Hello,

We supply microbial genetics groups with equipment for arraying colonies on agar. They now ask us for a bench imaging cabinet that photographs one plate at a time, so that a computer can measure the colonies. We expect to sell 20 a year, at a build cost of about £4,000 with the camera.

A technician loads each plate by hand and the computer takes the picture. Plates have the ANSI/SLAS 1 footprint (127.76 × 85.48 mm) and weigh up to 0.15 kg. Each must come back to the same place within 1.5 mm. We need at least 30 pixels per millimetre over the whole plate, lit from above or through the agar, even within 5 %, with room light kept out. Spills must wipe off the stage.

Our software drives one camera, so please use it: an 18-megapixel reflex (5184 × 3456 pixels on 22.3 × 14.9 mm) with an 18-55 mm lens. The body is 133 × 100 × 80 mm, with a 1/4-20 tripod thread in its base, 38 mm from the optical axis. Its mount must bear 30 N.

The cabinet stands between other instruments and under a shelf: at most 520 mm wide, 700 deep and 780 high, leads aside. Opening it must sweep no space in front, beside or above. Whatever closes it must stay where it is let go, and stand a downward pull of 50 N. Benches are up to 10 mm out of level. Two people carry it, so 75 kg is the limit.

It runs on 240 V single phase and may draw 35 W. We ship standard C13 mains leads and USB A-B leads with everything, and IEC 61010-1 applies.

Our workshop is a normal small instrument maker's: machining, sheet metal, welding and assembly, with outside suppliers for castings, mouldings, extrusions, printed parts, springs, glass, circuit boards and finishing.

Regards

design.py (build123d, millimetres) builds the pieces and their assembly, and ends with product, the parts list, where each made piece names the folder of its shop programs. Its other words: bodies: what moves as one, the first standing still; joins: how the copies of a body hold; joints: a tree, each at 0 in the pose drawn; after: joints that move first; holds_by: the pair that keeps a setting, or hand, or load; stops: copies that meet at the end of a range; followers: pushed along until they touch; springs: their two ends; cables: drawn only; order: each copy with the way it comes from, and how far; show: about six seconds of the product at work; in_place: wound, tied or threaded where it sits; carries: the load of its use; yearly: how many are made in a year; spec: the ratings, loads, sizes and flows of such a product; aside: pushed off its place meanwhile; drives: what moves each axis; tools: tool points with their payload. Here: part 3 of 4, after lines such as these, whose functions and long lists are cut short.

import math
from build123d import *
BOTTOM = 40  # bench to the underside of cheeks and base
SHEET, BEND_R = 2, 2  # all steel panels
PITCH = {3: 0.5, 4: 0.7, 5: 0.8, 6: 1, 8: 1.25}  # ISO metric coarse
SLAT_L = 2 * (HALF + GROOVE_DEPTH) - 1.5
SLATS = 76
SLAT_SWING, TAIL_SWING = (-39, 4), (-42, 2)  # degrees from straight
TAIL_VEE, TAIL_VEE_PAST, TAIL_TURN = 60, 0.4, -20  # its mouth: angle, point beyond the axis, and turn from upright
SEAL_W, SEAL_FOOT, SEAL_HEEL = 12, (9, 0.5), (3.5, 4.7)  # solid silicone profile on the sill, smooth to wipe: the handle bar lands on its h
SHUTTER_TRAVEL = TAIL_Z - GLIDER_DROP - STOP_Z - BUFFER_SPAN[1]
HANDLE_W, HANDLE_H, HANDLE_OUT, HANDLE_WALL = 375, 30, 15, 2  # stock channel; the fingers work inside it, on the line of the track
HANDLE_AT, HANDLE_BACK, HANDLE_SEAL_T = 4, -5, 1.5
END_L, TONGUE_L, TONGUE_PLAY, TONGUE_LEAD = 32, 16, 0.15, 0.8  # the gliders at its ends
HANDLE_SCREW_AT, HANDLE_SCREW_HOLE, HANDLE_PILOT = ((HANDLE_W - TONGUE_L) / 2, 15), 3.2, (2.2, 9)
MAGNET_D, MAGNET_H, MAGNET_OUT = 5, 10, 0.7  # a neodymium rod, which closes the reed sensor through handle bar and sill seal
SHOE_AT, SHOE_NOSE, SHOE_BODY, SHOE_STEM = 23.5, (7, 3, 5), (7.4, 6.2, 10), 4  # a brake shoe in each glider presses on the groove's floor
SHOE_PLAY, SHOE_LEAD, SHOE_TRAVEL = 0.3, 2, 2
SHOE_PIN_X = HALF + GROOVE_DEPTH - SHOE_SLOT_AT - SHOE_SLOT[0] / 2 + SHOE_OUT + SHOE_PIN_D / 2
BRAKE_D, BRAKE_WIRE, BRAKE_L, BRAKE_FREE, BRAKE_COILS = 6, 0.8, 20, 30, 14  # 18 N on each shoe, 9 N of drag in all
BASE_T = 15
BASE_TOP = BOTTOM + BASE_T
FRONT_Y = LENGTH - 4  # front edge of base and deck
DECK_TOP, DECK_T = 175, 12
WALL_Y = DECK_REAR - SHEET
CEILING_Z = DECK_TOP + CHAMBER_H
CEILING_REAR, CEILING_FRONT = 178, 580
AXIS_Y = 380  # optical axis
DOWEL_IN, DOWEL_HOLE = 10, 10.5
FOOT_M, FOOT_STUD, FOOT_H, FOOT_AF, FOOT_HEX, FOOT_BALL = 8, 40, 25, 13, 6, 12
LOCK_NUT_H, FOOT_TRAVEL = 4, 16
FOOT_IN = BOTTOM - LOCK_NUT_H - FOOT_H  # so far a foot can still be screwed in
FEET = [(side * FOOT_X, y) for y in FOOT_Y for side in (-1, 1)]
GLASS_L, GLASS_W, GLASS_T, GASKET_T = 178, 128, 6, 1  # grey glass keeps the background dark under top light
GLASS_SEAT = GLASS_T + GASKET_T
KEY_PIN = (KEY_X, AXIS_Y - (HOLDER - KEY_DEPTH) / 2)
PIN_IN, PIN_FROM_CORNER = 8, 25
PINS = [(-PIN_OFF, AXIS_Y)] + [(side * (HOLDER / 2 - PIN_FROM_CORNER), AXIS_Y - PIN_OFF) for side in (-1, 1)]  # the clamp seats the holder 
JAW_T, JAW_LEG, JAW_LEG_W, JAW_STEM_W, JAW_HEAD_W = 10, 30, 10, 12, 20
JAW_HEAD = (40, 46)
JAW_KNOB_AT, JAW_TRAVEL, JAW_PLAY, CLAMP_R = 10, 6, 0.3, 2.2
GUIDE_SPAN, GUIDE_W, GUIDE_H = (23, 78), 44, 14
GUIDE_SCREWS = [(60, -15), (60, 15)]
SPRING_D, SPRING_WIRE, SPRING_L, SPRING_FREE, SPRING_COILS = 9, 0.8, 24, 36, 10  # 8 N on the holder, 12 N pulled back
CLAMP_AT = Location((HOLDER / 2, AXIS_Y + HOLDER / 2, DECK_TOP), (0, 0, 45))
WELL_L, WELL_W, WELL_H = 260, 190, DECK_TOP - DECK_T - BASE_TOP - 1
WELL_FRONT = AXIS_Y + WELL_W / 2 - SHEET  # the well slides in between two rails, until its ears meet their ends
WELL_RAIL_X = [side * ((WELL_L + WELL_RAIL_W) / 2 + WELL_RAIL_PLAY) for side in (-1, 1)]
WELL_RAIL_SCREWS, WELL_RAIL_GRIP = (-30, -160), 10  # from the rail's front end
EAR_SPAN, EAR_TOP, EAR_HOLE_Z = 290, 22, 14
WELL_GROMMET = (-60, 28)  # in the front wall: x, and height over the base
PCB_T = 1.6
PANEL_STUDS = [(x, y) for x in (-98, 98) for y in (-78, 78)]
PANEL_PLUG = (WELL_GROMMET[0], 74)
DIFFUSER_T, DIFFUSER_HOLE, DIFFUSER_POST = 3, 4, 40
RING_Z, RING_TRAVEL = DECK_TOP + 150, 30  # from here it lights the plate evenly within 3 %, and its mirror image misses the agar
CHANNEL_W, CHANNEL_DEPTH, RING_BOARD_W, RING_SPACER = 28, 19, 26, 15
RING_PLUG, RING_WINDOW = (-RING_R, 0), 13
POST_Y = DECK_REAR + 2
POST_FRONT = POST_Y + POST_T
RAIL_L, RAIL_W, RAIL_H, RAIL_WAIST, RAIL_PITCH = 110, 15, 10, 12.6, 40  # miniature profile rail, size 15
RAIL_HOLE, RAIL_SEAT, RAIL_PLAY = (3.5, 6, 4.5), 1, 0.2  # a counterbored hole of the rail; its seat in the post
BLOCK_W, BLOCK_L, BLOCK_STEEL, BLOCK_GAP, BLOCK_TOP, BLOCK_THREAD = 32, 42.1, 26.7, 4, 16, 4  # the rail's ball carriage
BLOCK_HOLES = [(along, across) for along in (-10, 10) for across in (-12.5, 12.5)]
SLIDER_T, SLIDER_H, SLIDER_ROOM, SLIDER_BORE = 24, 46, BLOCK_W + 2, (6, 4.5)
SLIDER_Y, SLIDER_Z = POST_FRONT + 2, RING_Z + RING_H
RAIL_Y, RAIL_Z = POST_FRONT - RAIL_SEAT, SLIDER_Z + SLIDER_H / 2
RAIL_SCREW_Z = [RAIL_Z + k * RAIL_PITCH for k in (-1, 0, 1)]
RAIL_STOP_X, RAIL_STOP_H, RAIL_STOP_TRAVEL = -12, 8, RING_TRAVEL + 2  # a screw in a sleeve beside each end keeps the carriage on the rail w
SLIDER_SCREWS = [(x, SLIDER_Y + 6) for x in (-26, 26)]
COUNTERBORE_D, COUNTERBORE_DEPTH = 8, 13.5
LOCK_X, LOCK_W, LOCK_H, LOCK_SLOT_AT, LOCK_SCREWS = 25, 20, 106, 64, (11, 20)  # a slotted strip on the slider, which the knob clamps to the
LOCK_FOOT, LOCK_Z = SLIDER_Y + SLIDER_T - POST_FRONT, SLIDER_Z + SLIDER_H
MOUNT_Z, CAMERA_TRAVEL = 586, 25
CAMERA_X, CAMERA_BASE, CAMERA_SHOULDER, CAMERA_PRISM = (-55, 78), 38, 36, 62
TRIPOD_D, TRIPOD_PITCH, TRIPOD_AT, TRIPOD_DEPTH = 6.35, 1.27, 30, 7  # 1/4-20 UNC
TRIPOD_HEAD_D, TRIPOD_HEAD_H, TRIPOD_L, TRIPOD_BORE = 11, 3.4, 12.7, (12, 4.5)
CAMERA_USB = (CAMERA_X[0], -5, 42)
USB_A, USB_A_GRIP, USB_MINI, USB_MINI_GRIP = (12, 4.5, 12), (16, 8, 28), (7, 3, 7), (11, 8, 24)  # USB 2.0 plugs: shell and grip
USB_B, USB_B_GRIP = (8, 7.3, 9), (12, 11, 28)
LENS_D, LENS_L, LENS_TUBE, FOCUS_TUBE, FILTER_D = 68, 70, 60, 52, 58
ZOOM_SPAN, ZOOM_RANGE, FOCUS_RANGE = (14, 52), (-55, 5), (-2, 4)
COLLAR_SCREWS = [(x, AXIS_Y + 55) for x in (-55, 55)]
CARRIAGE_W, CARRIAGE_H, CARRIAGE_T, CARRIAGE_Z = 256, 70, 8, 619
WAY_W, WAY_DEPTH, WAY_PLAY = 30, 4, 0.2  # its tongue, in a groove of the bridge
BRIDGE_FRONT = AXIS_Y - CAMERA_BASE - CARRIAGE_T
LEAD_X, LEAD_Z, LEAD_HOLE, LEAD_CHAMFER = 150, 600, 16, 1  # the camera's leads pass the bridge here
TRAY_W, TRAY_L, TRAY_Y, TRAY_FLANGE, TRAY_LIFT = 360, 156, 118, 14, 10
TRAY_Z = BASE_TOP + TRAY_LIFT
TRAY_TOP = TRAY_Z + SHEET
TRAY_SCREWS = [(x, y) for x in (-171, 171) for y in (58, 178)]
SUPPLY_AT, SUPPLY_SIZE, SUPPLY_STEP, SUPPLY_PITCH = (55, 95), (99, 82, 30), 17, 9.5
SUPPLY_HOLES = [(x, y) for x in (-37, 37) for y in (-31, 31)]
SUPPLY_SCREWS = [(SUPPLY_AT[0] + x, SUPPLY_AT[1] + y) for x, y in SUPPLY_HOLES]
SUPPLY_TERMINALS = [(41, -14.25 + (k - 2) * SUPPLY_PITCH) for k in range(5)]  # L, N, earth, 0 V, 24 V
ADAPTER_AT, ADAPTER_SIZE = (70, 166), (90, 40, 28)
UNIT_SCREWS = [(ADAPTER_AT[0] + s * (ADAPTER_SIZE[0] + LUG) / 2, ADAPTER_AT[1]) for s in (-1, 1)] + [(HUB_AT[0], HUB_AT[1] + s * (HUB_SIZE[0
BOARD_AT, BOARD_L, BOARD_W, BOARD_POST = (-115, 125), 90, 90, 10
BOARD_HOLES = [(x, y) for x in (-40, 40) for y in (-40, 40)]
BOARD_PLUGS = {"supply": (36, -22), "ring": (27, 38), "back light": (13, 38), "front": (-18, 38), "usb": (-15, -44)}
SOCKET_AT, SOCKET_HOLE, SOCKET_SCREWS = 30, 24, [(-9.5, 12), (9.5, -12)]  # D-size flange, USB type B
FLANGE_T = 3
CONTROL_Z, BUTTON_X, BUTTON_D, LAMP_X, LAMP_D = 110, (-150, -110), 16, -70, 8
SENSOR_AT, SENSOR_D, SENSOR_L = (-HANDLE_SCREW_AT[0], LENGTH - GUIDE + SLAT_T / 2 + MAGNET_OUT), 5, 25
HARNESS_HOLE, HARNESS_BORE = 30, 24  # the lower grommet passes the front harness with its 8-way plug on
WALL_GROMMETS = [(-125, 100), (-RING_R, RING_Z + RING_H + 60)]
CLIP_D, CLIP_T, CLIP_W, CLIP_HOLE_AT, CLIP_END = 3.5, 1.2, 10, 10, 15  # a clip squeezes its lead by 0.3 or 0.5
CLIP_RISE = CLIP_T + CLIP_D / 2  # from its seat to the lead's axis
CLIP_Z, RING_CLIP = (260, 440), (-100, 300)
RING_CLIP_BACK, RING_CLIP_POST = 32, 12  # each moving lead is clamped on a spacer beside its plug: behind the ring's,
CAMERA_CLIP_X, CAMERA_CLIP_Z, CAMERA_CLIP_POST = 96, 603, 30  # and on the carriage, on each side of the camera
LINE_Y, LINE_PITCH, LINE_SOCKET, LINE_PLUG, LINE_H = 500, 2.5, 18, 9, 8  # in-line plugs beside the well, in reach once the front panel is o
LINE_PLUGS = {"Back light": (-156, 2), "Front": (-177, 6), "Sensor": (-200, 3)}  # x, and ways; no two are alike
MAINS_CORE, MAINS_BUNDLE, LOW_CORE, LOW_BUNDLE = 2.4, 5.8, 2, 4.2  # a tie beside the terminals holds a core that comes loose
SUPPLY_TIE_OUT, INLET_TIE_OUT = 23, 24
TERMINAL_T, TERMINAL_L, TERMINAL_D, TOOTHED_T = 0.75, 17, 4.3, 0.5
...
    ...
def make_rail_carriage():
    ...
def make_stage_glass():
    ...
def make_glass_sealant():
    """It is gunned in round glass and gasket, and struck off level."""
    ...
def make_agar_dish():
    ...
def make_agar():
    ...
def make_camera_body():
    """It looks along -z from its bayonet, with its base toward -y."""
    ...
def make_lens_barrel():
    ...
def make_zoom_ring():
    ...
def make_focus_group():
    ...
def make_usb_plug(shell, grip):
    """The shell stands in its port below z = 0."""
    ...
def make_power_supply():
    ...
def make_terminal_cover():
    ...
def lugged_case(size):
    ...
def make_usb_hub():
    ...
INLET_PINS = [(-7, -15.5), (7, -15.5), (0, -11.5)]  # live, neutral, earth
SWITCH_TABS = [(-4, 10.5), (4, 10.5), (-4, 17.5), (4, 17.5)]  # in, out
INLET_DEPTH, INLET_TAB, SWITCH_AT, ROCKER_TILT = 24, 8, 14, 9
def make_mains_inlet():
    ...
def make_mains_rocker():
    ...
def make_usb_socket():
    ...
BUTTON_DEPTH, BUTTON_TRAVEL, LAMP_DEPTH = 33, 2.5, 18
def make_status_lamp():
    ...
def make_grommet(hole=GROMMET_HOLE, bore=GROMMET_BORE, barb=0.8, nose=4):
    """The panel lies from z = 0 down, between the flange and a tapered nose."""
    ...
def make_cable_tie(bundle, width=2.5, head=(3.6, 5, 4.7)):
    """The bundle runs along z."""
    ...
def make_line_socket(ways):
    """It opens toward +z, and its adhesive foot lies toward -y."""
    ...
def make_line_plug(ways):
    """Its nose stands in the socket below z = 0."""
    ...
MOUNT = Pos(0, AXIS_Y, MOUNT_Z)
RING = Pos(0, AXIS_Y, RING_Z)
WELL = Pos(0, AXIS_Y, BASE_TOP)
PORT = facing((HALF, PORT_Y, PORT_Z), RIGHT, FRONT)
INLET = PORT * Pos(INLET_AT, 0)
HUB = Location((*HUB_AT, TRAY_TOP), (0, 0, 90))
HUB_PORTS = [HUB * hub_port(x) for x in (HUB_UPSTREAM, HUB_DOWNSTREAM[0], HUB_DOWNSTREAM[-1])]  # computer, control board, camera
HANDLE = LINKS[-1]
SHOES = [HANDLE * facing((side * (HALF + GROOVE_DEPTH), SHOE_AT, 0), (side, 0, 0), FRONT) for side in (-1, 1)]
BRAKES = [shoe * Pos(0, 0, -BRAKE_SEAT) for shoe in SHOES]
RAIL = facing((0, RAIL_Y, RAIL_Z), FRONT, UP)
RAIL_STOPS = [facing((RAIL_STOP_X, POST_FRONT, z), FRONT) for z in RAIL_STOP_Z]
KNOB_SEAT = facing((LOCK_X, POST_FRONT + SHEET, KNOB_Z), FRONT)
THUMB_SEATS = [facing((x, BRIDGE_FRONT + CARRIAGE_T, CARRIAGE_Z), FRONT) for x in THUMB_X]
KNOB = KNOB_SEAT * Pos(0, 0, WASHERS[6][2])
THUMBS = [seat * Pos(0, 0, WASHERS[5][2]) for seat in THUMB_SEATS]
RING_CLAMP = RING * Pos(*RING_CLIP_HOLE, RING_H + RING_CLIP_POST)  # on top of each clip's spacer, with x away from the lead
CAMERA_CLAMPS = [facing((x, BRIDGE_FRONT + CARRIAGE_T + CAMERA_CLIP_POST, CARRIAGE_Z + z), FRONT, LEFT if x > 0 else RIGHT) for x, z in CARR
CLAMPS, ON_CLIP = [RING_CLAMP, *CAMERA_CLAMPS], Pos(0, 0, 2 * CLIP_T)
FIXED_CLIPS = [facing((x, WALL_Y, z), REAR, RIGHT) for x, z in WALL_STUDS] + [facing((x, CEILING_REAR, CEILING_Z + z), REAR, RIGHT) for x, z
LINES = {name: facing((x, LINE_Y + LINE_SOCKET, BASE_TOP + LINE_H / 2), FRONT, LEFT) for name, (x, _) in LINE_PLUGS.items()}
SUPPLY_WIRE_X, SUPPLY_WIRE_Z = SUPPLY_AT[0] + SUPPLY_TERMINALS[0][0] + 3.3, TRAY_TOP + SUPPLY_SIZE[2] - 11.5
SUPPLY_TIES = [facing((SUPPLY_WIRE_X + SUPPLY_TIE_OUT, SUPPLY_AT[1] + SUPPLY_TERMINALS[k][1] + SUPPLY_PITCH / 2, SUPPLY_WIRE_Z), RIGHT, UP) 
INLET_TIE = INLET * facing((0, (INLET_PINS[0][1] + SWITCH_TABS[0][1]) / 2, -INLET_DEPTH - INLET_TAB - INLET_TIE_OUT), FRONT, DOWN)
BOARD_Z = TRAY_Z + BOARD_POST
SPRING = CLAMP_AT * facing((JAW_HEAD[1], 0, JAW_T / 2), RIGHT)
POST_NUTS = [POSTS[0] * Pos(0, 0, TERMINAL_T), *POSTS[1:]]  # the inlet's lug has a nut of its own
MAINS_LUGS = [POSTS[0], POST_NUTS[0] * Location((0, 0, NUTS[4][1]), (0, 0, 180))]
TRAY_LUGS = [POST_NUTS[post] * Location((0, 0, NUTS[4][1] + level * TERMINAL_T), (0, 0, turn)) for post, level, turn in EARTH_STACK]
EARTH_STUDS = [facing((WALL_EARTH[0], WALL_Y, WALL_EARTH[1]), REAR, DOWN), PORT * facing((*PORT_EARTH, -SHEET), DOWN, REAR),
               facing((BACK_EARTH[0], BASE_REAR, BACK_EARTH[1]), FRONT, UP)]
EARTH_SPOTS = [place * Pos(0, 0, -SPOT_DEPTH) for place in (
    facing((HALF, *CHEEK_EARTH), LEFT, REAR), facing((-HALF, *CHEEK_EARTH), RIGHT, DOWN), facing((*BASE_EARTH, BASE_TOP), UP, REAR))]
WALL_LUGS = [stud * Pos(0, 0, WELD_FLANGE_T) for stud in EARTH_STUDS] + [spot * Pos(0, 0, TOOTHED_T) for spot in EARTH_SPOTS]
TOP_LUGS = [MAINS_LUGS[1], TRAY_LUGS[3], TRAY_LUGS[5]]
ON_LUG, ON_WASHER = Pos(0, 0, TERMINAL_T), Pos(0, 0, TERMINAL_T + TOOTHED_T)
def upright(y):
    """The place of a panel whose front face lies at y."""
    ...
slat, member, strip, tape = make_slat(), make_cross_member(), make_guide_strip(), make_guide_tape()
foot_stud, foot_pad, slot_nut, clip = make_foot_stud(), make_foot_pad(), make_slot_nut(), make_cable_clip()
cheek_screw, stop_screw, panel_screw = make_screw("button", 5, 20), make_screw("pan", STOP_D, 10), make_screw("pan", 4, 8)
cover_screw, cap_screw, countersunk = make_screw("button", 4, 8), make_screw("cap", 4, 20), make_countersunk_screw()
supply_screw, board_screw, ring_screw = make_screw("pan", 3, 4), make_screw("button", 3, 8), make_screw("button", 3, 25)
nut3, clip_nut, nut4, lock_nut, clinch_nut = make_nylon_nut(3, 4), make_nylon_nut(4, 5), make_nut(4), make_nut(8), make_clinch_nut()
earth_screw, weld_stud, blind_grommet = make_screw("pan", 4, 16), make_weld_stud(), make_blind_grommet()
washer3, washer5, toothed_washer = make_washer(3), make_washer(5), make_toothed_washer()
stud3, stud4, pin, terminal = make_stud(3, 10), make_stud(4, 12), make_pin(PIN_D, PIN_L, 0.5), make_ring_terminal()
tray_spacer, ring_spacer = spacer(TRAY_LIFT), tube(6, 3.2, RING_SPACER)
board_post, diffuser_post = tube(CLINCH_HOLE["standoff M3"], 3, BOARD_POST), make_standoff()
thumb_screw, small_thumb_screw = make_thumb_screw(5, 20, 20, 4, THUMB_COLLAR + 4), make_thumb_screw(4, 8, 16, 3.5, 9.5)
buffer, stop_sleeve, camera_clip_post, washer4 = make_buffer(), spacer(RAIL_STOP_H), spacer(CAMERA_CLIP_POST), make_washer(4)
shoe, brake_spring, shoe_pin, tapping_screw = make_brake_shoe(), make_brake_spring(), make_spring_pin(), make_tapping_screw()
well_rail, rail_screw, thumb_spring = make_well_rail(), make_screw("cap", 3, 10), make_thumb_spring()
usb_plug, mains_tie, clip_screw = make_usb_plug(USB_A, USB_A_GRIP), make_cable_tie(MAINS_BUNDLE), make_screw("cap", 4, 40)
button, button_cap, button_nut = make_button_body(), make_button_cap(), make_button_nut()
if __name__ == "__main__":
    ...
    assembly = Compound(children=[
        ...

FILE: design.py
        Location((0, *HINGES[0]), (TAIL_TURN, 0, 0)) * make_tail_bar(),  # Tail bar-1
        Pos(-SLAT_L / 2, *HINGES[0]) * make_left_glider(),  # Left glider-1
        Pos(SLAT_L / 2, *HINGES[0]) * make_right_glider(),  # Right glider-1
        *[link * slat for link in LINKS[:-1]],  # Slat
        HANDLE * Pos(0, HANDLE_AT + HANDLE_H / 2, HANDLE_BACK) * make_handle_bar(),  # Handle bar-1
        HANDLE * facing((0, HANDLE_AT, 0), REAR, RIGHT) * make_handle_seal(),  # Handle seal-1
        HANDLE * Pos(-HANDLE_W / 2, 0) * make_left_handle_glider(),  # Left handle glider-1
        HANDLE * Pos(HANDLE_W / 2, 0) * make_right_handle_glider(),  # Right handle glider-1
        *[HANDLE * facing((side * HANDLE_SCREW_AT[0], HANDLE_SCREW_AT[1], HANDLE_BACK), DOWN) * tapping_screw for side in (-1, 1)],  # Handle screw
        *[place * shoe for place in SHOES],  # Brake shoe
        *[place * brake_spring for place in BRAKES],  # Brake spring
        *[HANDLE * facing((side * SHOE_PIN_X, SHOE_AT, HANDLE_BACK), DOWN, (0, -side, 0)) * shoe_pin for side in (-1, 1)],  # Shoe pin
        HANDLE * facing((SENSOR_AT[0], HANDLE_AT + HANDLE_H - HANDLE_WALL - 2 * TONGUE_PLAY - MAGNET_H, MAGNET_OUT), FRONT) * make_pin(MAGNET_D, MAGNET_H, 0.2),  # Magnet-1
        Pos(0, FRONT_Y - SEAL_W, DECK_TOP) * make_sill_seal(),  # Sill seal-1
        Pos(*SENSOR_AT, DECK_TOP - SENSOR_L) * make_pin(SENSOR_D, SENSOR_L, 0.4),  # Shutter sensor-1
        facing((*SENSOR_AT, DECK_TOP - DECK_T), DOWN, RIGHT) * make_nut(5),  # Sensor nut-1
        Pos(0, AXIS_Y, DECK_TOP - GLASS_SEAT) * make_glass_gasket(),  # Glass gasket-1
        Pos(0, AXIS_Y, DECK_TOP - GLASS_T) * make_stage_glass(),  # Stage glass-1
        Pos(0, AXIS_Y, DECK_TOP - GLASS_SEAT) * make_glass_sealant(),  # Glass sealant-1
        *[Pos(x, y, DECK_TOP - PIN_IN) * pin for x, y in PINS],  # Dowel
        *[Pos(0, 0, z) * facing(*hole) * Pos(0, 0, -DOWEL_IN) * pin for z, holes in ((DECK_TOP, DECK_DOWELS), (BOTTOM, BASE_DOWELS)) for hole in holes],  # Dowel
        Pos(*KEY_PIN, DECK_TOP - PIN_IN) * pin,  # Key pin-1
        Pos(0, AXIS_Y, DECK_TOP) * make_plate_holder(),  # Plate holder-1
        Pos(0, AXIS_Y, DECK_TOP) * make_agar_dish(),  # Agar dish-1
        Pos(0, AXIS_Y, DECK_TOP) * make_agar(),  # Agar-1
        CLAMP_AT * make_clamp_jaw(),  # Clamp jaw-1
        CLAMP_AT * Pos(JAW_KNOB_AT, 0, JAW_T) * small_thumb_screw,  # Clamp knob-1
        CLAMP_AT * make_clamp_guide(),  # Clamp guide-1
        SPRING * make_clamp_spring(),  # Clamp spring-1
        *[CLAMP_AT * Pos(u, v, GUIDE_H) * cap_screw for u, v in GUIDE_SCREWS],  # Cap screw
        *[facing((x, y, RING_Z + COUNTERBORE_DEPTH), DOWN) * cap_screw for x, y in SLIDER_SCREWS],  # Cap screw
        *[Pos(x, y, TRAY_TOP) * cap_screw for x, y in TRAY_SCREWS],  # Cap screw
        *[Pos(x, y, BASE_TOP + WELL_RAIL_GRIP) * cap_screw for x, y in BASE_RAIL_HOLES],  # Cap screw
        *[place * Pos(0, 0, RAIL_STOP_H) * cap_screw for place in RAIL_STOPS],  # Cap screw
        RING_CLAMP * ON_CLIP * Pos(0, 0, WASHERS[4][2]) * cap_screw,  # Cap screw-15
        *[Pos(x, WELL_FRONT, BASE_TOP) * well_rail for x in WELL_RAIL_X],  # Well rail
        WELL * make_light_well(),  # Light well-1
        *[WELL * facing((x, WELL_W / 2, EAR_HOLE_Z), FRONT) * cover_screw for x in WELL_RAIL_X],  # Well screw
        *[WELL * Pos(x, y) * stud3 for x, y in PANEL_STUDS],  # Light stud
        WELL * Pos(0, 0, SHEET) * make_back_light_board(),  # Back light board-1
        *[WELL * Pos(x, y, SHEET + PCB_T) * diffuser_post for x, y in PANEL_STUDS],  # Diffuser standoff
        WELL * Pos(0, 0, SHEET + PCB_T + DIFFUSER_POST) * make_back_diffuser(),  # Back diffuser-1
        *[WELL * Pos(x, y, SHEET + PCB_T + DIFFUSER_POST + DIFFUSER_T) * board_screw for x, y in PANEL_STUDS],  # Board screw
        *[Pos(BOARD_AT[0] + x, BOARD_AT[1] + y, BOARD_Z + PCB_T) * board_screw for x, y in BOARD_HOLES],  # Board screw
        Pos(0, POST_Y, DECK_TOP) * make_light_post(),  # Light post-1
        RAIL * make_light_rail(),  # Light rail-1
        RAIL * make_rail_carriage(),  # Rail carriage-1
        *[place * stop_sleeve for place in RAIL_STOPS],  # Rail stop
        Pos(0, SLIDER_Y, SLIDER_Z) * make_light_slider(),  # Light slider-1
        Pos(LOCK_X, POST_FRONT, LOCK_Z) * make_lock_strip(),  # Lock strip-1
        *[facing((0, RAIL_Y + RAIL_H - RAIL_HOLE[2], z), FRONT) * rail_screw for z in RAIL_SCREW_Z],  # Rail screw
        *[facing((across, SLIDER_Y + SLIDER_T - SLIDER_BORE[1], RAIL_Z + along), FRONT) * rail_screw for along, across in BLOCK_HOLES],  # Rail screw
        *[Pos(LOCK_X, POST_FRONT + y, LOCK_Z + SHEET) * rail_screw for y in LOCK_SCREWS],  # Rail screw
        KNOB_SEAT * make_washer(6),  # Knob washer-1
        KNOB * make_knob_spring(),  # Knob spring-1
        KNOB * make_star_knob(),  # Star knob-1
        RING * make_ring_housing(),  # Ring housing-1
        RING * Location((0, 0, CHANNEL_DEPTH), (180, 0, 0)) * make_ring_board(),  # Ring light board-1
        *[RING * facing((x, y, CHANNEL_DEPTH - PCB_T), DOWN) * ring_spacer for x, y in RING_HOLES],  # Ring spacer
        RING * Pos(0, 0, CHANNEL_DEPTH - PCB_T - RING_SPACER - DIFFUSER_T) * make_ring_diffuser(),  # Ring diffuser-1
        *[RING * facing((x, y, CHANNEL_DEPTH - PCB_T - RING_SPACER - DIFFUSER_T), DOWN) * ring_screw for x, y in RING_HOLES],  # Ring screw
        Pos(0, 0, CEILING_Z - SHEET) * make_collar_plate(),  # Collar plate-1
        Pos(0, AXIS_Y, CEILING_Z) * make_lens_collar(),  # Lens collar-1
        *[facing((x, y, CEILING_Z - SHEET), DOWN) * small_thumb_screw for x, y in COLLAR_SCREWS],  # Collar screw
        Pos(0, BRIDGE_FRONT, CARRIAGE_Z) * make_camera_carriage(),  # Camera carriage-1
        *[seat * washer5 for seat in THUMB_SEATS],  # Thumb washer
        *[place * thumb_spring for place in THUMBS],  # Thumb spring
        *[place * thumb_screw for place in THUMBS],  # Thumb screw
        facing((0, BRIDGE_FRONT - WAY_DEPTH + TRIPOD_BORE[1], MOUNT_Z + TRIPOD_AT), REAR) * make_screw("button", TRIPOD_D, TRIPOD_L),  # Tripod screw-1
        MOUNT * make_camera_body(),  # Camera body-1
        MOUNT * make_lens_barrel(),  # Lens barrel-1
        MOUNT * make_zoom_ring(),  # Zoom ring-1
        MOUNT * make_focus_group(),  # Focus group-1
        MOUNT * facing(CAMERA_USB, LEFT, FRONT) * make_usb_plug(USB_MINI, USB_MINI_GRIP),  # Mini USB plug-1
        Pos(0, TRAY_Y, TRAY_Z) * make_tray(),  # Tray-1
        *[Pos(x, y, BASE_TOP) * tray_spacer for x, y in TRAY_SCREWS],  # Tray spacer
        *[facing((x, y, TRAY_Z), DOWN) * clinch_nut for x, y in UNIT_SCREWS],  # Clinch nut
        *[Pos(x, y, CEILING_Z + SHEET) * clinch_nut for x, y in COLLAR_SCREWS],  # Clinch nut
        *[Pos(BOARD_AT[0] + x, BOARD_AT[1] + y, TRAY_Z) * board_post for x, y in BOARD_HOLES],  # Board standoff
        Pos(*BOARD_AT, BOARD_Z) * make_control_board(),  # Control board-1
        Pos(*SUPPLY_AT, TRAY_TOP) * make_power_supply(),  # Power supply-1
        Pos(*SUPPLY_AT, TRAY_TOP) * make_terminal_cover(),  # Terminal cover-1
        *[facing((x, y, TRAY_Z), DOWN) * washer3 for x, y in SUPPLY_SCREWS],  # Supply washer
        *[facing((x, y, TRAY_Z - WASHERS[3][2]), DOWN) * supply_screw for x, y in SUPPLY_SCREWS],  # Supply screw
        Pos(*ADAPTER_AT, TRAY_TOP) * lugged_case(ADAPTER_SIZE),  # Camera adapter-1
        HUB * make_usb_hub(),  # USB hub-1
        HUB_PORTS[0] * make_usb_plug(USB_B, USB_B_GRIP),  # USB B plug-1
        *[port * usb_plug for port in HUB_PORTS[1:]],  # USB plug
        *[place * mains_tie for place in (INLET_TIE, SUPPLY_TIES[0])],  # Mains tie
        SUPPLY_TIES[1] * make_cable_tie(LOW_BUNDLE),  # Cable tie-1
        LINES["Back light"] * make_line_socket(LINE_PLUGS["Back light"][1]),  # Back light socket-1
        LINES["Back light"] * make_line_plug(LINE_PLUGS["Back light"][1]),  # Back light plug-1
        LINES["Front"] * make_line_socket(LINE_PLUGS["Front"][1]),  # Front socket-1
        LINES["Front"] * make_line_plug(LINE_PLUGS["Front"][1]),  # Front plug-1
        LINES["Sensor"] * make_line_socket(LINE_PLUGS["Sensor"][1]),  # Sensor socket-1
        LINES["Sensor"] * make_line_plug(LINE_PLUGS["Sensor"][1]),  # Sensor plug-1
        *[facing((x, y, TRAY_Z), DOWN) * earth_screw for x, y in EARTH_POSTS],  # Earth screw
        *[place * weld_stud for place in EARTH_STUDS],  # Earth stud
        *[lug * terminal for lug in WALL_LUGS + TRAY_LUGS + MAINS_LUGS],  # Earth terminal
        *[lug * ON_LUG * toothed_washer for lug in WALL_LUGS[:3]],  # Toothed washer
        *[spot * toothed_washer for spot in EARTH_SPOTS],  # Toothed washer
        *[lug * ON_LUG * toothed_washer for lug in TOP_LUGS],  # Toothed washer
        *[Pos(x, y, TRAY_TOP) * toothed_washer for x, y in EARTH_POSTS],  # Toothed washer
        *[lug * ON_WASHER * nut4 for lug in WALL_LUGS[:3] + TOP_LUGS],  # Nut M4
        *[place * nut4 for place in POST_NUTS],  # Nut M4
        *[lug * ON_LUG * panel_screw for lug in WALL_LUGS[3:]],  # Bonding screw
        *[place * ON_CLIP * clip_nut for place in FIXED_CLIPS],  # Clip nut
        *[place * Pos(0, 0, -SHEET) * stud4 for place in FIXED_CLIPS],  # Wall stud
        *[place * Pos(-CLIP_HOLE_AT, 0) * clip for place in FIXED_CLIPS + CLAMPS],  # Cable clip
        *[place * ON_CLIP * washer4 for place in CLAMPS],  # Clip washer
        RING_CLAMP * Pos(0, 0, -RING_CLIP_POST) * spacer(RING_CLIP_POST),  # Ring clip spacer-1
        *[place * Pos(0, 0, -CAMERA_CLIP_POST) * camera_clip_post for place in CAMERA_CLAMPS],  # Camera clip spacer
        *[place * ON_CLIP * Pos(0, 0, WASHERS[4][2]) * clip_screw for place in CAMERA_CLAMPS],  # Clip screw
        upright(WALL_Y) * Pos(*WALL_GROMMETS[0]) * make_grommet(HARNESS_HOLE, HARNESS_BORE),  # Grommet-1
        upright(WALL_Y) * Pos(*WALL_GROMMETS[1]) * blind_grommet,  # Blind grommet-1
        WELL * facing((WELL_GROMMET[0], WELL_W / 2, WELL_GROMMET[1]), FRONT) * blind_grommet,  # Blind grommet-2
        PORT * Pos(0, 0, -SHEET) * make_connector_plate(),  # Connector plate-1
        INLET * make_mains_inlet(),  # Mains inlet-1
        INLET * Location((0, SWITCH_AT, FLANGE_T - 1), (0, -ROCKER_TILT, 0)) * make_mains_rocker(),  # Mains rocker-1
        PORT * Pos(SOCKET_AT, 0) * make_usb_socket(),  # USB socket-1
        *[PORT * Pos(u, v, FLANGE_T) * countersunk for u, v in PORT_FIXINGS],  # Flange screw
        *[PORT * facing((u, v, -SHEET), DOWN) * nut3 for u, v in PORT_FIXINGS],  # Nut M3
        *[facing((x, FRONT_Y + SHEET, CONTROL_Z), FRONT, RIGHT) * button for x in BUTTON_X],  # Light button
        *[facing((x, FRONT_Y + SHEET, CONTROL_Z), FRONT, RIGHT) * button_cap for x in BUTTON_X],  # Button cap
        *[facing((x, FRONT_Y + SHEET, CONTROL_Z), FRONT, RIGHT) * button_nut for x in BUTTON_X],  # Button nut
        facing((LAMP_X, FRONT_Y + SHEET, CONTROL_Z), FRONT) * make_status_lamp(),  # Status lamp-1
        facing((LAMP_X, FRONT_Y, CONTROL_Z), REAR) * hexagon(10, LAMP_D, 2),  # Lamp nut-1
    ])


# ================================================================ Product
def copies(piece, first, last):
    return [f"{piece}-{k}" for k in range(first, last + 1)]


def made(folder, material, finish, **more):
    return {"folder": folder, "material": material, "finish": finish, **more}


def bought(name, material, finish, grams, *threads, **more):
    return {"bought": name, "material": material, "finish": finish, "grams": grams, **({"threads": list(threads)} if threads else {}), **more}


def thread(male, d, pitch, start, end):
    return {"male": male, "d": d, "pitch": pitch, "from": start, "to": end}


def put(names, way=None, travel=30):
    names = [names] if isinstance(names, str) else names
    return {"put": names, "from": way, "travel": travel} if way else {"put": names}


def built(name, steps, way, travel):
    """A sub-assembly that is built on the bench and then fitted."""
    return [{"group": name, "steps": steps}, put("@" + name, way, travel)]


def at(place, *local):
    return tuple((place * Pos(*local)).position)


def lead(d, colour, *corners):
    """A cable along straight runs with round bends; a corner that names a body moves with it."""
    bodies = [c[0] if isinstance(c[0], str) else "frame" for c in corners]
    points = [Vector(c[1] if isinstance(c[0], str) else c) for c in corners]
    through = []
    for k, (a, b) in enumerate(zip(points, points[1:])):
        way, length = (b - a).normalized(), (b - a).length
        bend = min(5 * d, length / 2 if 0 < k < len(points) - 2 else length - 2)
        ends = [(bodies[k], a + way * bend * (k > 0)), (bodies[k + 1], b - way * bend * (k < len(points) - 2))]
        through += [[body, list(point), list(way)] for body, point in ends[:1 + ((ends[1][1] - ends[0][1]).length > 1)]]
    return {"d": d, "finish": colour + " plastic", "through": through}


ALUMINIUM, PROFILE_ALLOY, STEEL, STAINLESS = "aluminium 6061-T6", "aluminium 6063-T6", "steel DC01", "stainless steel 304"
CHEEK_GREY, BLACK, SILVER = "#63615c anodised", "#202022 anodised", "#e8eaec anodised"
PANEL_BLACK, MATT, OPAL, CREAM = "#26252c paint", "#141414 paint", "white plastic", "#e9dfbe plastic"
CAMERA = "DSLR camera kit, 18 MP, 7.4 V dummy battery, 18-55 mm lens with stepper focus motor, lead screw and home sensor"
FOOT = "levelling foot M8 x 40, base 40, hexagon 13, 200 kg"
SUPPLY = "enclosed power supply 24 V 50 W, 2.2 A, 99 x 82 x 30"
MAINS = "IEC appliance inlet with switch and fuse, C14, 10 A, screwed, with a T2A fuse 5 x 20"
BUTTON = "panel push button 16 mm, momentary, flush, 3 A"
LAMP = "panel indicator lamp 8 mm, LED, 24 V DC, green"
DISH = "agar plate, one well, ANSI/SLAS footprint"
GUIDE_RAIL = f"profile rail and carriage miniature 15, standard, {RAIL_L} long, 4.61 kN"
SMALL_THUMB_SCREW = bought("knurled thumb screw M4 x 8, with collar, head 16 x 9.5", "stainless steel 303", "blackened steel", 8, thread(True, 4, 0.7, [0, 0, 0], [0, 0, -8]))
TIE = bought("nylon cable tie, 2.5 wide, drawn tight and cut off", "pa66", "natural white nylon", 0.3)
SIDES = ((1, "Left"), (2, "Right"))
GLIDERS = ["Left glider-1", "Right glider-1"]
LINK_COPIES = copies("Slat", 1, SLATS) + ["Left handle glider-1"]
LINK_BODIES = ["shutter tail"] + [f"slat {k}" for k in range(1, SLATS + 1)] + ["handle bar"]
FOLDS = [b - a for a, b in zip([90] + SLOPES, SLOPES)]  # how far each hinge is folded as drawn
DIAGONAL = (math.sqrt(0.5), math.sqrt(0.5), 0)
PER_CHEEK = len(CHEEK_SCREWS)
FOOT_TURN = 360 / PITCH[FOOT_M]  # degrees a millimetre
CLIP_Y, RIM_CLIP_Y = WALL_Y - CLIP_RISE, CEILING_REAR - CLIP_RISE


def terminal_of_supply(k, out=0):
    return SUPPLY_WIRE_X + out, SUPPLY_AT[1] + SUPPLY_TERMINALS[k][1], SUPPLY_WIRE_Z


def tied(k, d, layer, out):
    """A core from the supply's kth terminal through the tie in front of it; layer: -1 below the tie's middle, 1 above it."""
    _, y, z = at(SUPPLY_TIES[k > 2], 0, 0, 0)
    across = math.copysign(d / 2, terminal_of_supply(k)[1] - y)
    return [terminal_of_supply(k), *[(SUPPLY_WIRE_X + along, y + across, z + layer * d / 2) for along in (SUPPLY_TIE_OUT - 12, out)]]


def in_inlet_tie(k, layer, height):
    """Live (0) or neutral (1) in the line of the tie behind the inlet; layer: -1 toward the inlet, 1 away from it."""
    return tab(((k - 0.5) * MAINS_CORE, height), INLET_TIE_OUT + layer * MAINS_CORE / 2)


def tab(centre, out=0):
    return at(INLET, *centre, -INLET_DEPTH - INLET_TAB - out)


def plug(name, pin=0, up=0):
    x, y = BOARD_PLUGS[name]
    return BOARD_AT[0] + x + pin, BOARD_AT[1] + y, BOARD_Z + PCB_T + up


def earth_wire(lug, out=0):
    return at(lug, TERMINAL_L + out, 0, TERMINAL_D / 2)


def bond(k, out, back, *between):
    """The kth earth lead: it leaves the tray's lug straight for out, and reaches the wall's straight for back."""
    start, end = earth_wire(TRAY_LUGS[k], out), earth_wire(WALL_LUGS[k], back)
    return lead(2.6, "green", earth_wire(TRAY_LUGS[k]), start, *[moved(start, *way) for way in between], end, earth_wire(WALL_LUGS[k]))


def earthed(k, way, *further):
    """The steps that fasten the kth earth lead, which hangs on the tray, to its wall: on a stud, or over a washer that bites the spot face."""
    lug, washer = f"Earth terminal-{k}", f"Toothed washer-{k}"
    path = [[15 * v for v in way], *further]
    return [{"put": [name], "path": path} for name in ((lug, washer, f"Nut M4-{k}") if k <= 3 else (washer, lug, f"Bonding screw-{k - 3}"))]


def line_pin(name, pin, out):
    """A pin of an in-line plug, so far in front of its socket's mouth."""
    return at(LINES[name], ((LINE_PLUGS[name][1] + 1) / 2 - pin) * LINE_PITCH, 0, out)

def harness_wire(pin, name, way):
    """One wire from pin 1 to 8 of the control board's front plug, through the lower grommet and along the light bay to a way of an in-line socket."""
    across, angle = (pin - 4.5) * 2.5, math.radians(22.5 * (pin - 0.5))
    x, z = WALL_GROMMETS[0][0] - 4.2 * math.cos(angle), WALL_GROMMETS[0][1] + 4.2 * math.sin(angle) * (-1) ** pin
    return lead(1.4, "black" if pin % 2 == 0 else "white", plug("front", across), plug("front", across, z - BOARD_Z - PCB_T), (x, WALL_Y - 14, z), (x, WALL_Y + 30, z),
                line_pin(name, way, -240), line_pin(name, way, -LINE_SOCKET))


def panel_wire(way, x, depth):
    """One wire from the front panel's plug to a lug at x, in a loop that lets the panel come off and lie on the bench."""
    start, turn, back = line_pin("Front", way, 45 - 2 * way), 20 - 2 * way, FRONT_Y - 80 + 2 * way
    return lead(1.4, "black" if way % 2 == 0 else "white", line_pin("Front", way, LINE_PLUG), start, (turn, start[1], start[2]), (turn, back, CONTROL_Z),
                (x, back, CONTROL_Z), (x, FRONT_Y + SHEET - depth, CONTROL_Z))


def in_clamp(place):
    return at(place, -CLIP_HOLE_AT, 0, CLIP_RISE)


def climb(side):
    """Up the chamber wall and the ceiling's rim in their clips, through the bridge, round the thumb screw in a low loop, and up through the carriage's clip."""
    x, clamp = side * LEAD_X, in_clamp(CAMERA_CLAMPS[side > 0])
    return [(x, CLIP_Y, CLIP_Z[0] - 45), (x, CLIP_Y, CLIP_Z[1] + 35), (x, RIM_CLIP_Y, CEILING_Z - 30), (x, RIM_CLIP_Y, LEAD_Z), (x, BRIDGE_FRONT + 20, LEAD_Z),
            (x + side * 30, AXIS_Y + 20, CEILING_Z + 20), (x + side * 30, AXIS_Y + 80, CEILING_Z + 20),
            *[("camera", moved(clamp, 0, *way)) for way in ((85, -25), (0, -25), (0, CAMERA_PORTS[0][2] - CAMERA_CLIP_Z))], ("camera", CAMERA_PORTS[side > 0])]


ADAPTER_IN, ADAPTER_OUT = [(ADAPTER_AT[0] + side * ADAPTER_SIZE[0] / 2, ADAPTER_AT[1], TRAY_TOP + 18) for side in (1, -1)]
HUB_TOP = [at(port, 0, 0, USB_A_GRIP[2]) for port in HUB_PORTS]
CAMERA_PORTS = [at(MOUNT, x, *CAMERA_USB[1:]) for x in (CAMERA_X[0] - USB_MINI_GRIP[2], CAMERA_X[1])]  # the USB plug's tail; the dummy battery's flap
RING_SOCKET = at(RING, *RING_PLUG, CHANNEL_DEPTH)
PANEL_SOCKET = at(WELL, *PANEL_PLUG, SHEET + PCB_T)


def moved(point, dx=0, dy=0, dz=0):
    return point[0] + dx, point[1] + dy, point[2] + dz


product = {
    "name": "Agar plate imager with roller shutter",
    "yearly": 20,
    "pieces": {
        "Base": made("base", ALUMINIUM, BLACK, threads=[thread(False, FOOT_M, PITCH[FOOT_M], [x, y, 0], [x, y, BASE_T]) for x, y in FEET]),
        "Left cheek": made("left_cheek", ALUMINIUM, CHEEK_GREY),
        "Right cheek": made("right_cheek", ALUMINIUM, CHEEK_GREY),
        "Guide strip": made("guide_strip", "phenolic laminate", "#75736c plastic"),
        "Guide tape": made("guide_tape", "foam", "#4a4946 rubber"),
        "Buffer": made("buffer", "rubber EPDM", "black rubber"),
        "Deck": made("deck", ALUMINIUM, BLACK),
        "Cross member": made("cross_member", PROFILE_ALLOY, SILVER),
        "Camera bridge": made("camera_bridge", ALUMINIUM, BLACK),
        "Back panel": made("back_panel", STEEL, PANEL_BLACK),
        "Front panel": made("front_panel", STEEL, PANEL_BLACK),
        "Chamber wall": made("chamber_wall", STEEL, MATT),
        "Ceiling": made("ceiling", STEEL, MATT),
        "Collar plate": made("collar_plate", STEEL, MATT),
        "Top cover": made("top_cover", STEEL, PANEL_BLACK),
        "Tail bar": made("tail_bar", PROFILE_ALLOY, SILVER),
        "Left glider": made("left_glider", "PA12", CREAM),
        "Right glider": made("right_glider", "PA12", CREAM),
        "Slat": made("slat", PROFILE_ALLOY, SILVER),
        "Handle bar": made("handle_bar", PROFILE_ALLOY, SILVER),
        "Handle seal": made("handle_seal", "foam", "black rubber"),
        "Left handle glider": made("left_handle_glider", "PA12", CREAM),
        "Right handle glider": made("right_handle_glider", "PA12", CREAM),
        "Brake shoe": made("brake_shoe", "PA12", CREAM),
        "Brake spring": made("brake_spring", STAINLESS, "stainless steel"),
        "Sill seal": made("sill_seal", "silicone", "black rubber"),
        "Glass gasket": made("glass_gasket", "rubber EPDM", "black rubber"),
        "Plate holder": made("plate_holder", "acetal (POM)", "black plastic"),
        "Clamp jaw": made("clamp_jaw", "acetal (POM)", "black plastic"),
        "Clamp guide": made("clamp_guide", ALUMINIUM, BLACK),
        "Clamp spring": made("clamp_spring", STAINLESS, "stainless steel"),
        "Light well": made("light_well", STEEL, MATT),
        "Well rail": made("well_rail", ALUMINIUM, BLACK),
        "Back light board": made("back_light_board", "FR4", "white plastic"),
        "Back diffuser": made("back_diffuser", "acrylic", OPAL),
        "Light post": made("light_post", ALUMINIUM, BLACK),
        "Light slider": made("light_slider", ALUMINIUM, BLACK),
        "Lock strip": made("lock_strip", STAINLESS, "stainless steel"),
        "Knob spring": made("knob_spring", STAINLESS, "stainless steel"),
        "Ring housing": made("ring_housing", ALUMINIUM, BLACK),
        "Ring light board": made("ring_light_board", "FR4", "white plastic"),
        "Ring diffuser": made("ring_diffuser", "acrylic", OPAL),
        "Lens collar": made("lens_collar", "foam", "black rubber"),
        "Camera carriage": made("camera_carriage", ALUMINIUM, BLACK),
        "Thumb spring": made("thumb_spring", STAINLESS, "stainless steel"),
        "Tray": made("tray", "galvanised steel DX51D", "zinc steel"),
        "Control board": made("control_board", "FR4", "green plastic"),
        "Connector plate": made("connector_plate", STEEL, PANEL_BLACK),
        "Frame screw": {"bought": "ISO7380 M5x20", "finish": "blackened steel"},
        "Stop screw": {"bought": "ISO7045 M6x10", "finish": "blackened steel"},  # set with thread lock
        "Panel screw": {"bought": "ISO7045 M4x8", "finish": "zinc steel"},
        "Cover screw": {"bought": "ISO7380 M4x8", "finish": "blackened steel"},
        "Cap screw": {"bought": "ISO4762 M4x20", "finish": "blackened steel"},
        "Clip screw": {"bought": "ISO4762 M4x40", "finish": "blackened steel"},
        "Well screw": {"bought": "ISO7380 M4x8", "finish": "blackened steel"},
        "Rail screw": {"bought": "ISO4762 M3x10", "finish": "blackened steel"},
        "Handle screw": {"bought": "TAPPING 2.9x9.5"},
        "Board screw": {"bought": "ISO7380 M3x8"},
        "Ring screw": {"bought": "ISO7380 M3x25"},
        "Supply screw": {"bought": "ISO7045 M3x4"},  # it enters 1.5; the supply's maker allows 2 at most
        "Flange screw": {"bought": "ISO10642 M3x10"},
        "Nut M3": {"bought": "ISO10511 M3"},
        "Clip nut": {"bought": "ISO10511 M4"},
        "Nut M4": {"bought": "ISO4032 M4"},
        "Sensor nut": {"bought": "ISO4035 M5"},
        "Lock nut": {"bought": "ISO4035 M8"},
        "Dowel": {"bought": "ISO2338 5x16"},
        "Key pin": {"bought": "ISO2338 5x16"},
        "Clinch nut": {"bought": "CLINCH M4"},
        "Board standoff": {"bought": "STANDOFF M3x10"},
        "Light stud": {"bought": "STUD M3x10"},
        "Wall stud": {"bought": "STUD M4x12"},
        "Earth screw": {"bought": "ISO7045 M4x16"},
        "Bonding screw": {"bought": "ISO7045 M4x8", "finish": "zinc steel"},
        "Supply washer": {"bought": "ISO7089 M3"},
        "Clip washer": {"bought": "ISO7089 M4"},
        "Magnet": {"bought": f"MAGNET {MAGNET_D}x{MAGNET_H}"},  # N42, magnetised along its axis
        "Shoe pin": bought("slotted spring pin ISO 8752 2.5 x 12, heavy duty, 4.38 kN", "spring steel", "oiled spring steel", 0.274, flexible=True),
        "Slot nut": bought("T-slot nut for profile, slot 5, M4, drop-in with ball, steel", "mild steel", "zinc steel", 2.4, thread(False, 4, 0.7, [0, 0, 0.8], [0, 0, -3.7])),
        "Foot stud": bought(FOOT, "zinc steel", "zinc steel", 30, thread(True, FOOT_M, PITCH[FOOT_M], [0, 0, FOOT_H], [0, 0, FOOT_H + FOOT_STUD])),
        "Foot pad": bought(FOOT, "pa6", "black plastic", 9),
        "Light rail": bought(GUIDE_RAIL, "bearing steel", "ground steel", 117),
        "Rail carriage": bought(GUIDE_RAIL, "bearing steel", "ground steel", 59,
                                *[thread(False, 3, 0.5, [*centre, BLOCK_TOP], [*centre, BLOCK_TOP - BLOCK_THREAD]) for centre in BLOCK_HOLES]),
        "Thumb washer": bought("large or penny washer ISO7093 M5, 15 x 1, zinc steel", "mild steel", "zinc steel", 1.21),
        "Knob washer": bought("large or penny washer ISO7093 M6, 18 x 1.6, zinc steel", "mild steel", "zinc steel", 2.79),
        "Clamp knob": SMALL_THUMB_SCREW,
        "Collar screw": SMALL_THUMB_SCREW,
        "Thumb screw": bought("knurled thumb screw M5 x 20, with collar, head 20 x 11.5", "stainless steel 303", "stainless steel", 17, thread(True, 5, 0.8, [0, 0, 0], [0, 0, -20])),
        "Star knob": bought("star knob 32, M6x16 stud, DIN 6336", "zinc steel", "black plastic", 15.6, thread(True, 6, 1, [0, 0, 0], [0, 0, -16])),
        "Tripod screw": bought("button head screw 1/4-20 UNC x 1/2", "stainless steel 304", "stainless steel", 4, thread(True, TRIPOD_D, TRIPOD_PITCH, [0, 0, 0], [0, 0, -TRIPOD_L])),  # it enters 5.2, as a tripod's does
        "Diffuser standoff": bought("hexagon standoff M3 x 40, female-female, 5.5 across flats, brass", "brass", "brass", 8.2,
                                    thread(False, 3, 0.5, [0, 0, 0], [0, 0, 8]), thread(False, 3, 0.5, [0, 0, DIFFUSER_POST], [0, 0, DIFFUSER_POST - 8])),
        "Ring spacer": bought("aluminium round spacer M3 x 15, plain, outside 6", "aluminium", "aluminium", 0.9),
        "Tray spacer": bought("aluminium round spacer M4 x 10, plain, outside 8", "aluminium", "aluminium", 1),
        "Ring clip spacer": bought("aluminium round spacer M4 x 12, plain, outside 8", "aluminium", "aluminium", 1.2),
        "Camera clip spacer": bought("aluminium round spacer M4 x 30, plain, outside 8", "aluminium", "aluminium", 2.9),
        "Rail stop": bought("aluminium round spacer M4 x 8, plain, outside 8", "aluminium", "aluminium", 0.8),
        "Stage glass": bought("grey float glass 178 x 128 x 6, passes 44 %, edges ground", "glass", "clear", 340),
        "Glass sealant": bought("neutral-cure sanitary silicone sealant, black, 13 ml from a cartridge", "silicone", "black rubber", 13),
        "Agar dish": bought(DISH, "PS", "clear", 22, prop=True),
        "Agar": bought(DISH, "agar gel", "#d9b45c plastic", 62, prop=True),
        "Camera body": bought(CAMERA, "PC", "black plastic", 570, thread(False, TRIPOD_D, TRIPOD_PITCH, [0, -CAMERA_BASE, TRIPOD_AT], [0, TRIPOD_DEPTH - CAMERA_BASE, TRIPOD_AT])),
        "Lens barrel": bought(CAMERA, "PC", "black plastic", 120),
        "Zoom ring": bought(CAMERA, "PC", "#303030 plastic", 25),
        "Focus group": bought(CAMERA, "PC", "black plastic", 55),
        "Mini USB plug": bought("mini-B plug of a moulded USB 2.0 lead, 4 mm", "pvc", "black plastic", 4),
        "USB plug": bought("type A plug of a moulded USB 2.0 lead, 4 mm", "pvc", "black plastic", 7),
        "USB B plug": bought("type B plug of a moulded USB 2.0 lead, 4 mm", "pvc", "black plastic", 7),
        "USB hub": bought("USB 2.0 hub, type B upstream port, 4 type A ports, 5 V from the bus, case with lugs", "ABS", "#3a3d42 plastic", 70),
        **{f"{name} socket": bought(f"keyed in-line socket, {ways} ways at 2.5 mm, 3 A, with a self-adhesive foot", "pa66", "black plastic", 1 + 0.3 * ways)
           for name, (_, ways) in LINE_PLUGS.items()},
        **{f"{name} plug": bought(f"keyed in-line plug, {ways} ways at 2.5 mm, 3 A", "pa66", "black plastic", 0.4 + 0.2 * ways) for name, (_, ways) in LINE_PLUGS.items()},
        "Mains tie": TIE,
        "Cable tie": TIE,
        "USB socket": bought("USB type B panel socket, D-size flange", "zinc", "nickel", 25),
        "Camera adapter": bought("camera power adapter 240 V to 7.4 V, 2 A, 15 W, double insulated, case with lugs", "PC V0", "black plastic", 175),
        "Power supply": bought(SUPPLY, "aluminium", "aluminium", 230, *[thread(False, 3, 0.5, [x, y, 0], [x, y, 2]) for x, y in SUPPLY_HOLES]),
        "Terminal cover": bought(SUPPLY, "pc", "clear", 1.5),
        "Mains inlet": bought(MAINS, "pa6", "black plastic", 28),
        "Mains rocker": bought(MAINS, "pc", "red plastic", 1.5),
        "Light button": bought(BUTTON, "stainless steel 304", "stainless steel", 13.7, thread(True, BUTTON_D, 1, [0, 0, 0], [0, 0, -15])),
        "Button cap": bought(BUTTON, "stainless steel 304", "stainless steel", 2.3),
        "Button nut": bought(BUTTON, "nickel brass", "nickel", 2.4, thread(False, BUTTON_D, 1, [0, 0, -SHEET], [0, 0, -SHEET - 3])),
        "Status lamp": bought(LAMP, "brass, nickel-plated", "green plastic", 4.6, thread(True, LAMP_D, 0.75, [0, 0, 0], [0, 0, -16])),
        "Lamp nut": bought(LAMP, "brass, nickel-plated", "nickel", 0.6, thread(False, LAMP_D, 0.75, [0, 0, 0], [0, 0, 2])),
        "Shutter sensor": bought("reed sensor M5 x 25, normally open, 0.5 A", "brass, nickel-plated", "nickel", 3, thread(True, SENSOR_D, PITCH[5], [0, 0, 0], [0, 0, SENSOR_L])),
        "Grommet": bought("push-in grommet with a tapered nose, hole 30, bore 24, panel 2", "rubber", "black rubber", 3.2),
        "Blind grommet": bought("push-in grommet with a tapered nose and a skin, hole 16, panel 2", "rubber", "black rubber", 1.5),
        "Earth stud": bought("weld stud M4 x 10, ISO 13918 PT, steel 4.8, copper plated", "mild steel S235", "copper plated steel", 0.9,
                             thread(True, 4, 0.7, [0, 0, WELD_NECK], [0, 0, WELD_STUD_L])),
        "Cable clip": bought("nylon P-clip 3.5 mm, 10 wide, M4, black", "pa6", "black plastic", 0.55, flexible=True),
        "Toothed washer": bought("toothed lock washer DIN 6797 A 4.3", "spring steel", "zinc steel", 0.12),
        "Earth terminal": bought("insulated ring lug M4 for 1 mm2 earth wire, crimped", "copper, tinned", "tin", 0.6),
    },
    "bodies": {
        "frame": [],
        "shutter tail": ["Tail bar-1", *GLIDERS],
        **{body: [copy] for body, copy in zip(LINK_BODIES[1:-1], LINK_COPIES)},
        "handle bar": ["Handle bar-1", "Handle seal-1", "Left handle glider-1", "Right handle glider-1", *copies("Handle screw", 1, 2), "Magnet-1", *copies("Brake spring", 1, 2),
                       *copies("Shoe pin", 1, 2)],
        **{f"brake shoe {k}": [f"Brake shoe-{k}"] for k, _ in SIDES},
        "jaw": ["Clamp jaw-1", "Clamp knob-1"],
        "ring light": ["Rail carriage-1", "Light slider-1", "Lock strip-1", *copies("Rail screw", 4, 9), "Ring housing-1", "Ring light board-1", "Ring diffuser-1",
                       "Cap screw-3", "Cap screw-4", *copies("Ring spacer", 1, 4), *copies("Ring screw", 1, 4),
                       "Ring clip spacer-1", "Cable clip-8", "Clip washer-1", "Cap screw-15"],
        "camera": ["Camera carriage-1", "Tripod screw-1", "Camera body-1", "Lens barrel-1", "Mini USB plug-1",
                   *copies("Camera clip spacer", 1, 2), *copies("Cable clip", 9, 10), *copies("Clip washer", 2, 3), *copies("Clip screw", 1, 2)],
        "zoom ring": ["Zoom ring-1"],
        "focus group": ["Focus group-1"],
        "rocker": ["Mains rocker-1"],
        "top light button": ["Button cap-1"],
        "back light button": ["Button cap-2"],
        **{f"foot {k}": [f"Foot stud-{k}", f"Foot pad-{k}"] for k in range(1, 5)},
        **{f"lock nut {k}": [f"Lock nut-{k}"] for k in range(1, 5)},
    },
    "joins": [
        *[[f"Guide tape-{k}", other, "glue"] for k, side in SIDES for other in (f"{side} cheek-1", f"Guide strip-{k}")],
        *[[f"Buffer-{k}", f"{side} cheek-1", "glue"] for k, side in SIDES], *[[f"Shoe pin-{k}", f"{side} handle glider-1", "press"] for k, side in SIDES],
        *[[name, "Tail bar-1", "glue"] for name in GLIDERS], ["Magnet-1", "Left handle glider-1", "glue"], ["Handle seal-1", "Handle bar-1", "glue"],
        ["Sill seal-1", "Deck-1", "glue"], ["Glass gasket-1", "Deck-1", "glue"], ["Stage glass-1", "Glass gasket-1", "glue"],
        ["Glass sealant-1", "Deck-1", "glue"], ["Glass sealant-1", "Stage glass-1", "glue"],
        ["Lens collar-1", "Collar plate-1", "glue"], *[[f"{name} socket-1", "Base-1", "glue"] for name in LINE_PLUGS],
        ["Plate holder-1", "Deck-1", "rests"], ["Agar dish-1", "Stage glass-1", "rests"],
        *[[name, "Deck-1", "press"] for name in copies("Dowel", 1, 7) + ["Key pin-1"]], *[[name, "Base-1", "press"] for name in copies("Dowel", 8, 11)],
        *[[name, "Tray-1", "press"] for name in copies("Clinch nut", 1, 4) + copies("Board standoff", 1, 4)],
        *[[name, "Light well-1", "press"] for name in copies("Light stud", 1, 4)], *[[name, "Ceiling-1", "press"] for name in copies("Clinch nut", 5, 6)],
        *[[name, "Chamber wall-1", "press"] for name in copies("Wall stud", 1, 5)], *[[name, "Ceiling-1", "press"] for name in copies("Wall stud", 6, 7)],
        *[[f"Earth stud-{k}", name, "weld"] for k, name in enumerate(("Chamber wall-1", "Connector plate-1", "Back panel-1"), 1)],
        ["Grommet-1", "Chamber wall-1", "snap"], ["Blind grommet-1", "Chamber wall-1", "snap"], ["Blind grommet-2", "Light well-1", "snap"],
        *[[name, "USB hub-1", "press"] for name in ["USB B plug-1", *copies("USB plug", 1, 2)]], ["Mini USB plug-1", "Camera body-1", "press"],
        *[[f"{name} plug-1", f"{name} socket-1", "press"] for name in LINE_PLUGS],
    ],
    "joints": [
        # The hand works the handle bar, and the whole curtain runs in both grooves; the two brake shoes hold it wherever it is let go.
        {"name": "shutter", "type": "slide", "on": "frame", "moves": "shutter tail", "at": [0, *HINGES[0]], "axis": DOWN, "range": [0, SHUTTER_TRAVEL],
         "holds_by": ["Brake shoe-1", "Left cheek-1"]},
        *[{"name": f"slat hinge {k + 1}", "type": "hinge", "on": LINK_BODIES[k], "moves": LINK_BODIES[k + 1], "at": [0, *HINGES[k]], "axis": RIGHT,
           "range": [round(end - fold, 1) for end in (SLAT_SWING if k else TAIL_SWING)]} for k, fold in enumerate(FOLDS)],
        *[{"name": f"brake shoe {k}", "type": "slide", "on": "handle bar", "moves": f"brake shoe {k}", "at": at(place, 0, 0, -SHOE_NOSE[2] - SHOE_BODY[2] / 2), "axis": way,
           "range": [0, SHOE_TRAVEL]} for k, place, way in zip((1, 2), SHOES, (RIGHT, LEFT))],
        {"name": "holder clamp", "type": "slide", "on": "frame", "moves": "jaw", "at": at(CLAMP_AT, JAW_HEAD[0] - 8, 0, JAW_T / 2), "axis": DIAGONAL, "range": [0, JAW_TRAVEL]},
        {"name": "light height", "type": "slide", "on": "frame", "moves": "ring light", "at": at(RAIL, 0, 0, RAIL_H / 2), "axis": UP, "range": [-RING_TRAVEL, RING_TRAVEL],
         "holds_by": ["Knob washer-1", "Lock strip-1"]},
        {"name": "camera height", "type": "slide", "on": "frame", "moves": "camera", "at": [0, BRIDGE_FRONT, CARRIAGE_Z], "axis": UP, "range": [-CAMERA_TRAVEL, CAMERA_TRAVEL],
         "holds_by": ["Thumb washer-1", "Camera carriage-1"]},
        {"name": "zoom", "type": "hinge", "on": "camera", "moves": "zoom ring", "at": at(MOUNT, 0, 0, -sum(ZOOM_SPAN) / 2), "axis": UP, "range": ZOOM_RANGE,
         "holds_by": ["Zoom ring-1", "Lens barrel-1"]},
        {"name": "focus", "type": "slide", "on": "camera", "moves": "focus group", "at": at(MOUNT, 0, 0, -sum(ZOOM_SPAN) / 2), "axis": DOWN, "range": FOCUS_RANGE},
        {"name": "mains switch", "type": "hinge", "on": "frame", "moves": "rocker", "at": at(INLET, 0, SWITCH_AT, FLANGE_T - 1), "axis": UP, "range": [0, 2 * ROCKER_TILT]},
        *[{"name": name, "type": "slide", "on": "frame", "moves": name, "at": [x, FRONT_Y + SHEET, CONTROL_Z], "axis": REAR, "range": [0, BUTTON_TRAVEL]}
          for name, x in zip(("top light button", "back light button"), BUTTON_X)],
        # A foot has no stop and screws right out; its range is that of levelling
        *[{"name": f"foot {k}", "type": "screw", "on": "frame", "moves": f"foot {k}", "at": [x, y, BOTTOM], "axis": UP, "pitch": PITCH[FOOT_M],
           "range": [(FOOT_IN - FOOT_TRAVEL) * FOOT_TURN, FOOT_IN * FOOT_TURN], "after": {f"lock nut {k}": -FOOT_IN * FOOT_TURN},
           "holds_by": [f"Lock nut-{k}", "Base-1"]} for k, (x, y) in enumerate(FEET, 1)],
        *[{"name": f"lock nut {k}", "type": "screw", "on": f"foot {k}", "moves": f"lock nut {k}", "at": [x, y, BOTTOM - LOCK_NUT_H / 2], "axis": UP, "pitch": PITCH[FOOT_M],
           "range": [-FOOT_IN * FOOT_TURN, 0]} for k, (x, y) in enumerate(FEET, 1)],
    ],
    "followers": [{"joint": f"slat hinge {k}", "between": [copy, "Guide strip-1"], "toward": -1} for k, copy in enumerate(LINK_COPIES, 1)],
    "stops": [
        {"joint": "shutter", "at": 0, "between": ["Handle bar-1", "Sill seal-1"]},
        {"joint": "shutter", "at": SHUTTER_TRAVEL, "between": ["Left glider-1", "Buffer-1"]},
        *[{"joint": f"brake shoe {k}", "at": end, "between": [f"Brake shoe-{k}", f"{side} {piece}-1"]} for k, side in SIDES
          for end, piece in ((0, "cheek"), (SHOE_TRAVEL, "handle glider"))],
        {"joint": "holder clamp", "at": 0, "between": ["Clamp jaw-1", "Plate holder-1"]},
        {"joint": "holder clamp", "at": JAW_TRAVEL, "between": ["Clamp jaw-1", "Clamp guide-1"]},
        *[{"joint": "light height", "at": side * RING_TRAVEL, "between": ["Lock strip-1", "Star knob-1"]} for side in (-1, 1)],
        *[{"joint": "camera height", "at": side * CAMERA_TRAVEL, "between": ["Camera carriage-1", "Thumb screw-1"]} for side in (-1, 1)],
    ],
    "springs": [
        {"copy": "Clamp spring-1", "from": ["jaw", at(SPRING, 0, 0, 0)], "to": ["frame", at(SPRING, 0, 0, SPRING_L)]},
        *[{"copy": f"Brake spring-{k}", "from": ["handle bar", at(place, 0, 0, 0)], "to": [f"brake shoe {k}", at(place, 0, 0, BRAKE_L)]} for k, place in enumerate(BRAKES, 1)],
    ],
    # The only motor is the lens's own; its force and speed are estimates
    "drives": [{"joint": "focus", "by": ["Lens barrel-1", "Focus group-1"], "rated": 2, "peak": 4, "speed": 15}],
    "tools": [{"on": "Focus group-1", "at": at(MOUNT, 0, 0, 2 - LENS_L), "payload_kg": 0.03}],  # the lens front, which can carry a 58 mm filter; the plate's load is under "carries"
    # Rails: 240 V, 0.3 A from the inlet through its fuse and two-pole switch, which is the stop, to supply and camera adapter.
    # 24 V, 2.2 A from the supply to the control board (J1): ring light 0.3 A (Q3, J2), back light 0.3 A (Q2, J3), status lamp (Q1, J4).
    # 9 V and 5 V on the control board: controller, and the inputs of both buttons and the shutter sensor (J4).
    # 7.4 V, 2 A from the adapter to the camera, which drives the focus motor and reads its home sensor through the bayonet.
    # USB, 5 V: panel socket to the hub's upstream port (type B); two of its type A ports to control board and camera.
    # Earth: inlet to the tray, and from there to the supply, both cheeks, base, back panel, chamber wall and connector plate.
    # A link at the supply earths 0 V, and with it the USB ground; each mains core is tied to its neighbours beside its terminal.
    # The three moving leads are clamped at both ends of their loops, so that no pull reaches a plug.
    # No mains wire reaches the other metal: frame pieces and panels are bonded by their screws on masked faces, and the shutter runs outside them.
    "cables": [
        *[lead(MAINS_CORE, colour, tab(INLET_PINS[k]), in_inlet_tie(k, -1, INLET_PINS[k][1]), in_inlet_tie(k, -1, SWITCH_TABS[k][1]), tab(SWITCH_TABS[k]))
          for k, colour in enumerate(("brown", "blue"))],
        *[lead(MAINS_CORE, colour, *tied(k, MAINS_CORE, 1, 52), in_inlet_tie(k, 1, -25), in_inlet_tie(k, 1, SWITCH_TABS[k + 2][1]), tab(SWITCH_TABS[k + 2]))
          for k, colour in enumerate(("brown", "blue"))],
        *[lead(MAINS_CORE, colour, *tied(k, MAINS_CORE, -1, 72 - 4 * k), moved(ADAPTER_IN, 56 - 4 * k, 5 - 10 * k), moved(ADAPTER_IN, 0, 5 - 10 * k))
          for k, colour in enumerate(("brown", "blue"))],
        lead(2.6, "green", tab(INLET_PINS[2]), tab(INLET_PINS[2], 14), moved(earth_wire(MAINS_LUGS[0], 22), dz=25), earth_wire(MAINS_LUGS[0], 22), earth_wire(MAINS_LUGS[0])),
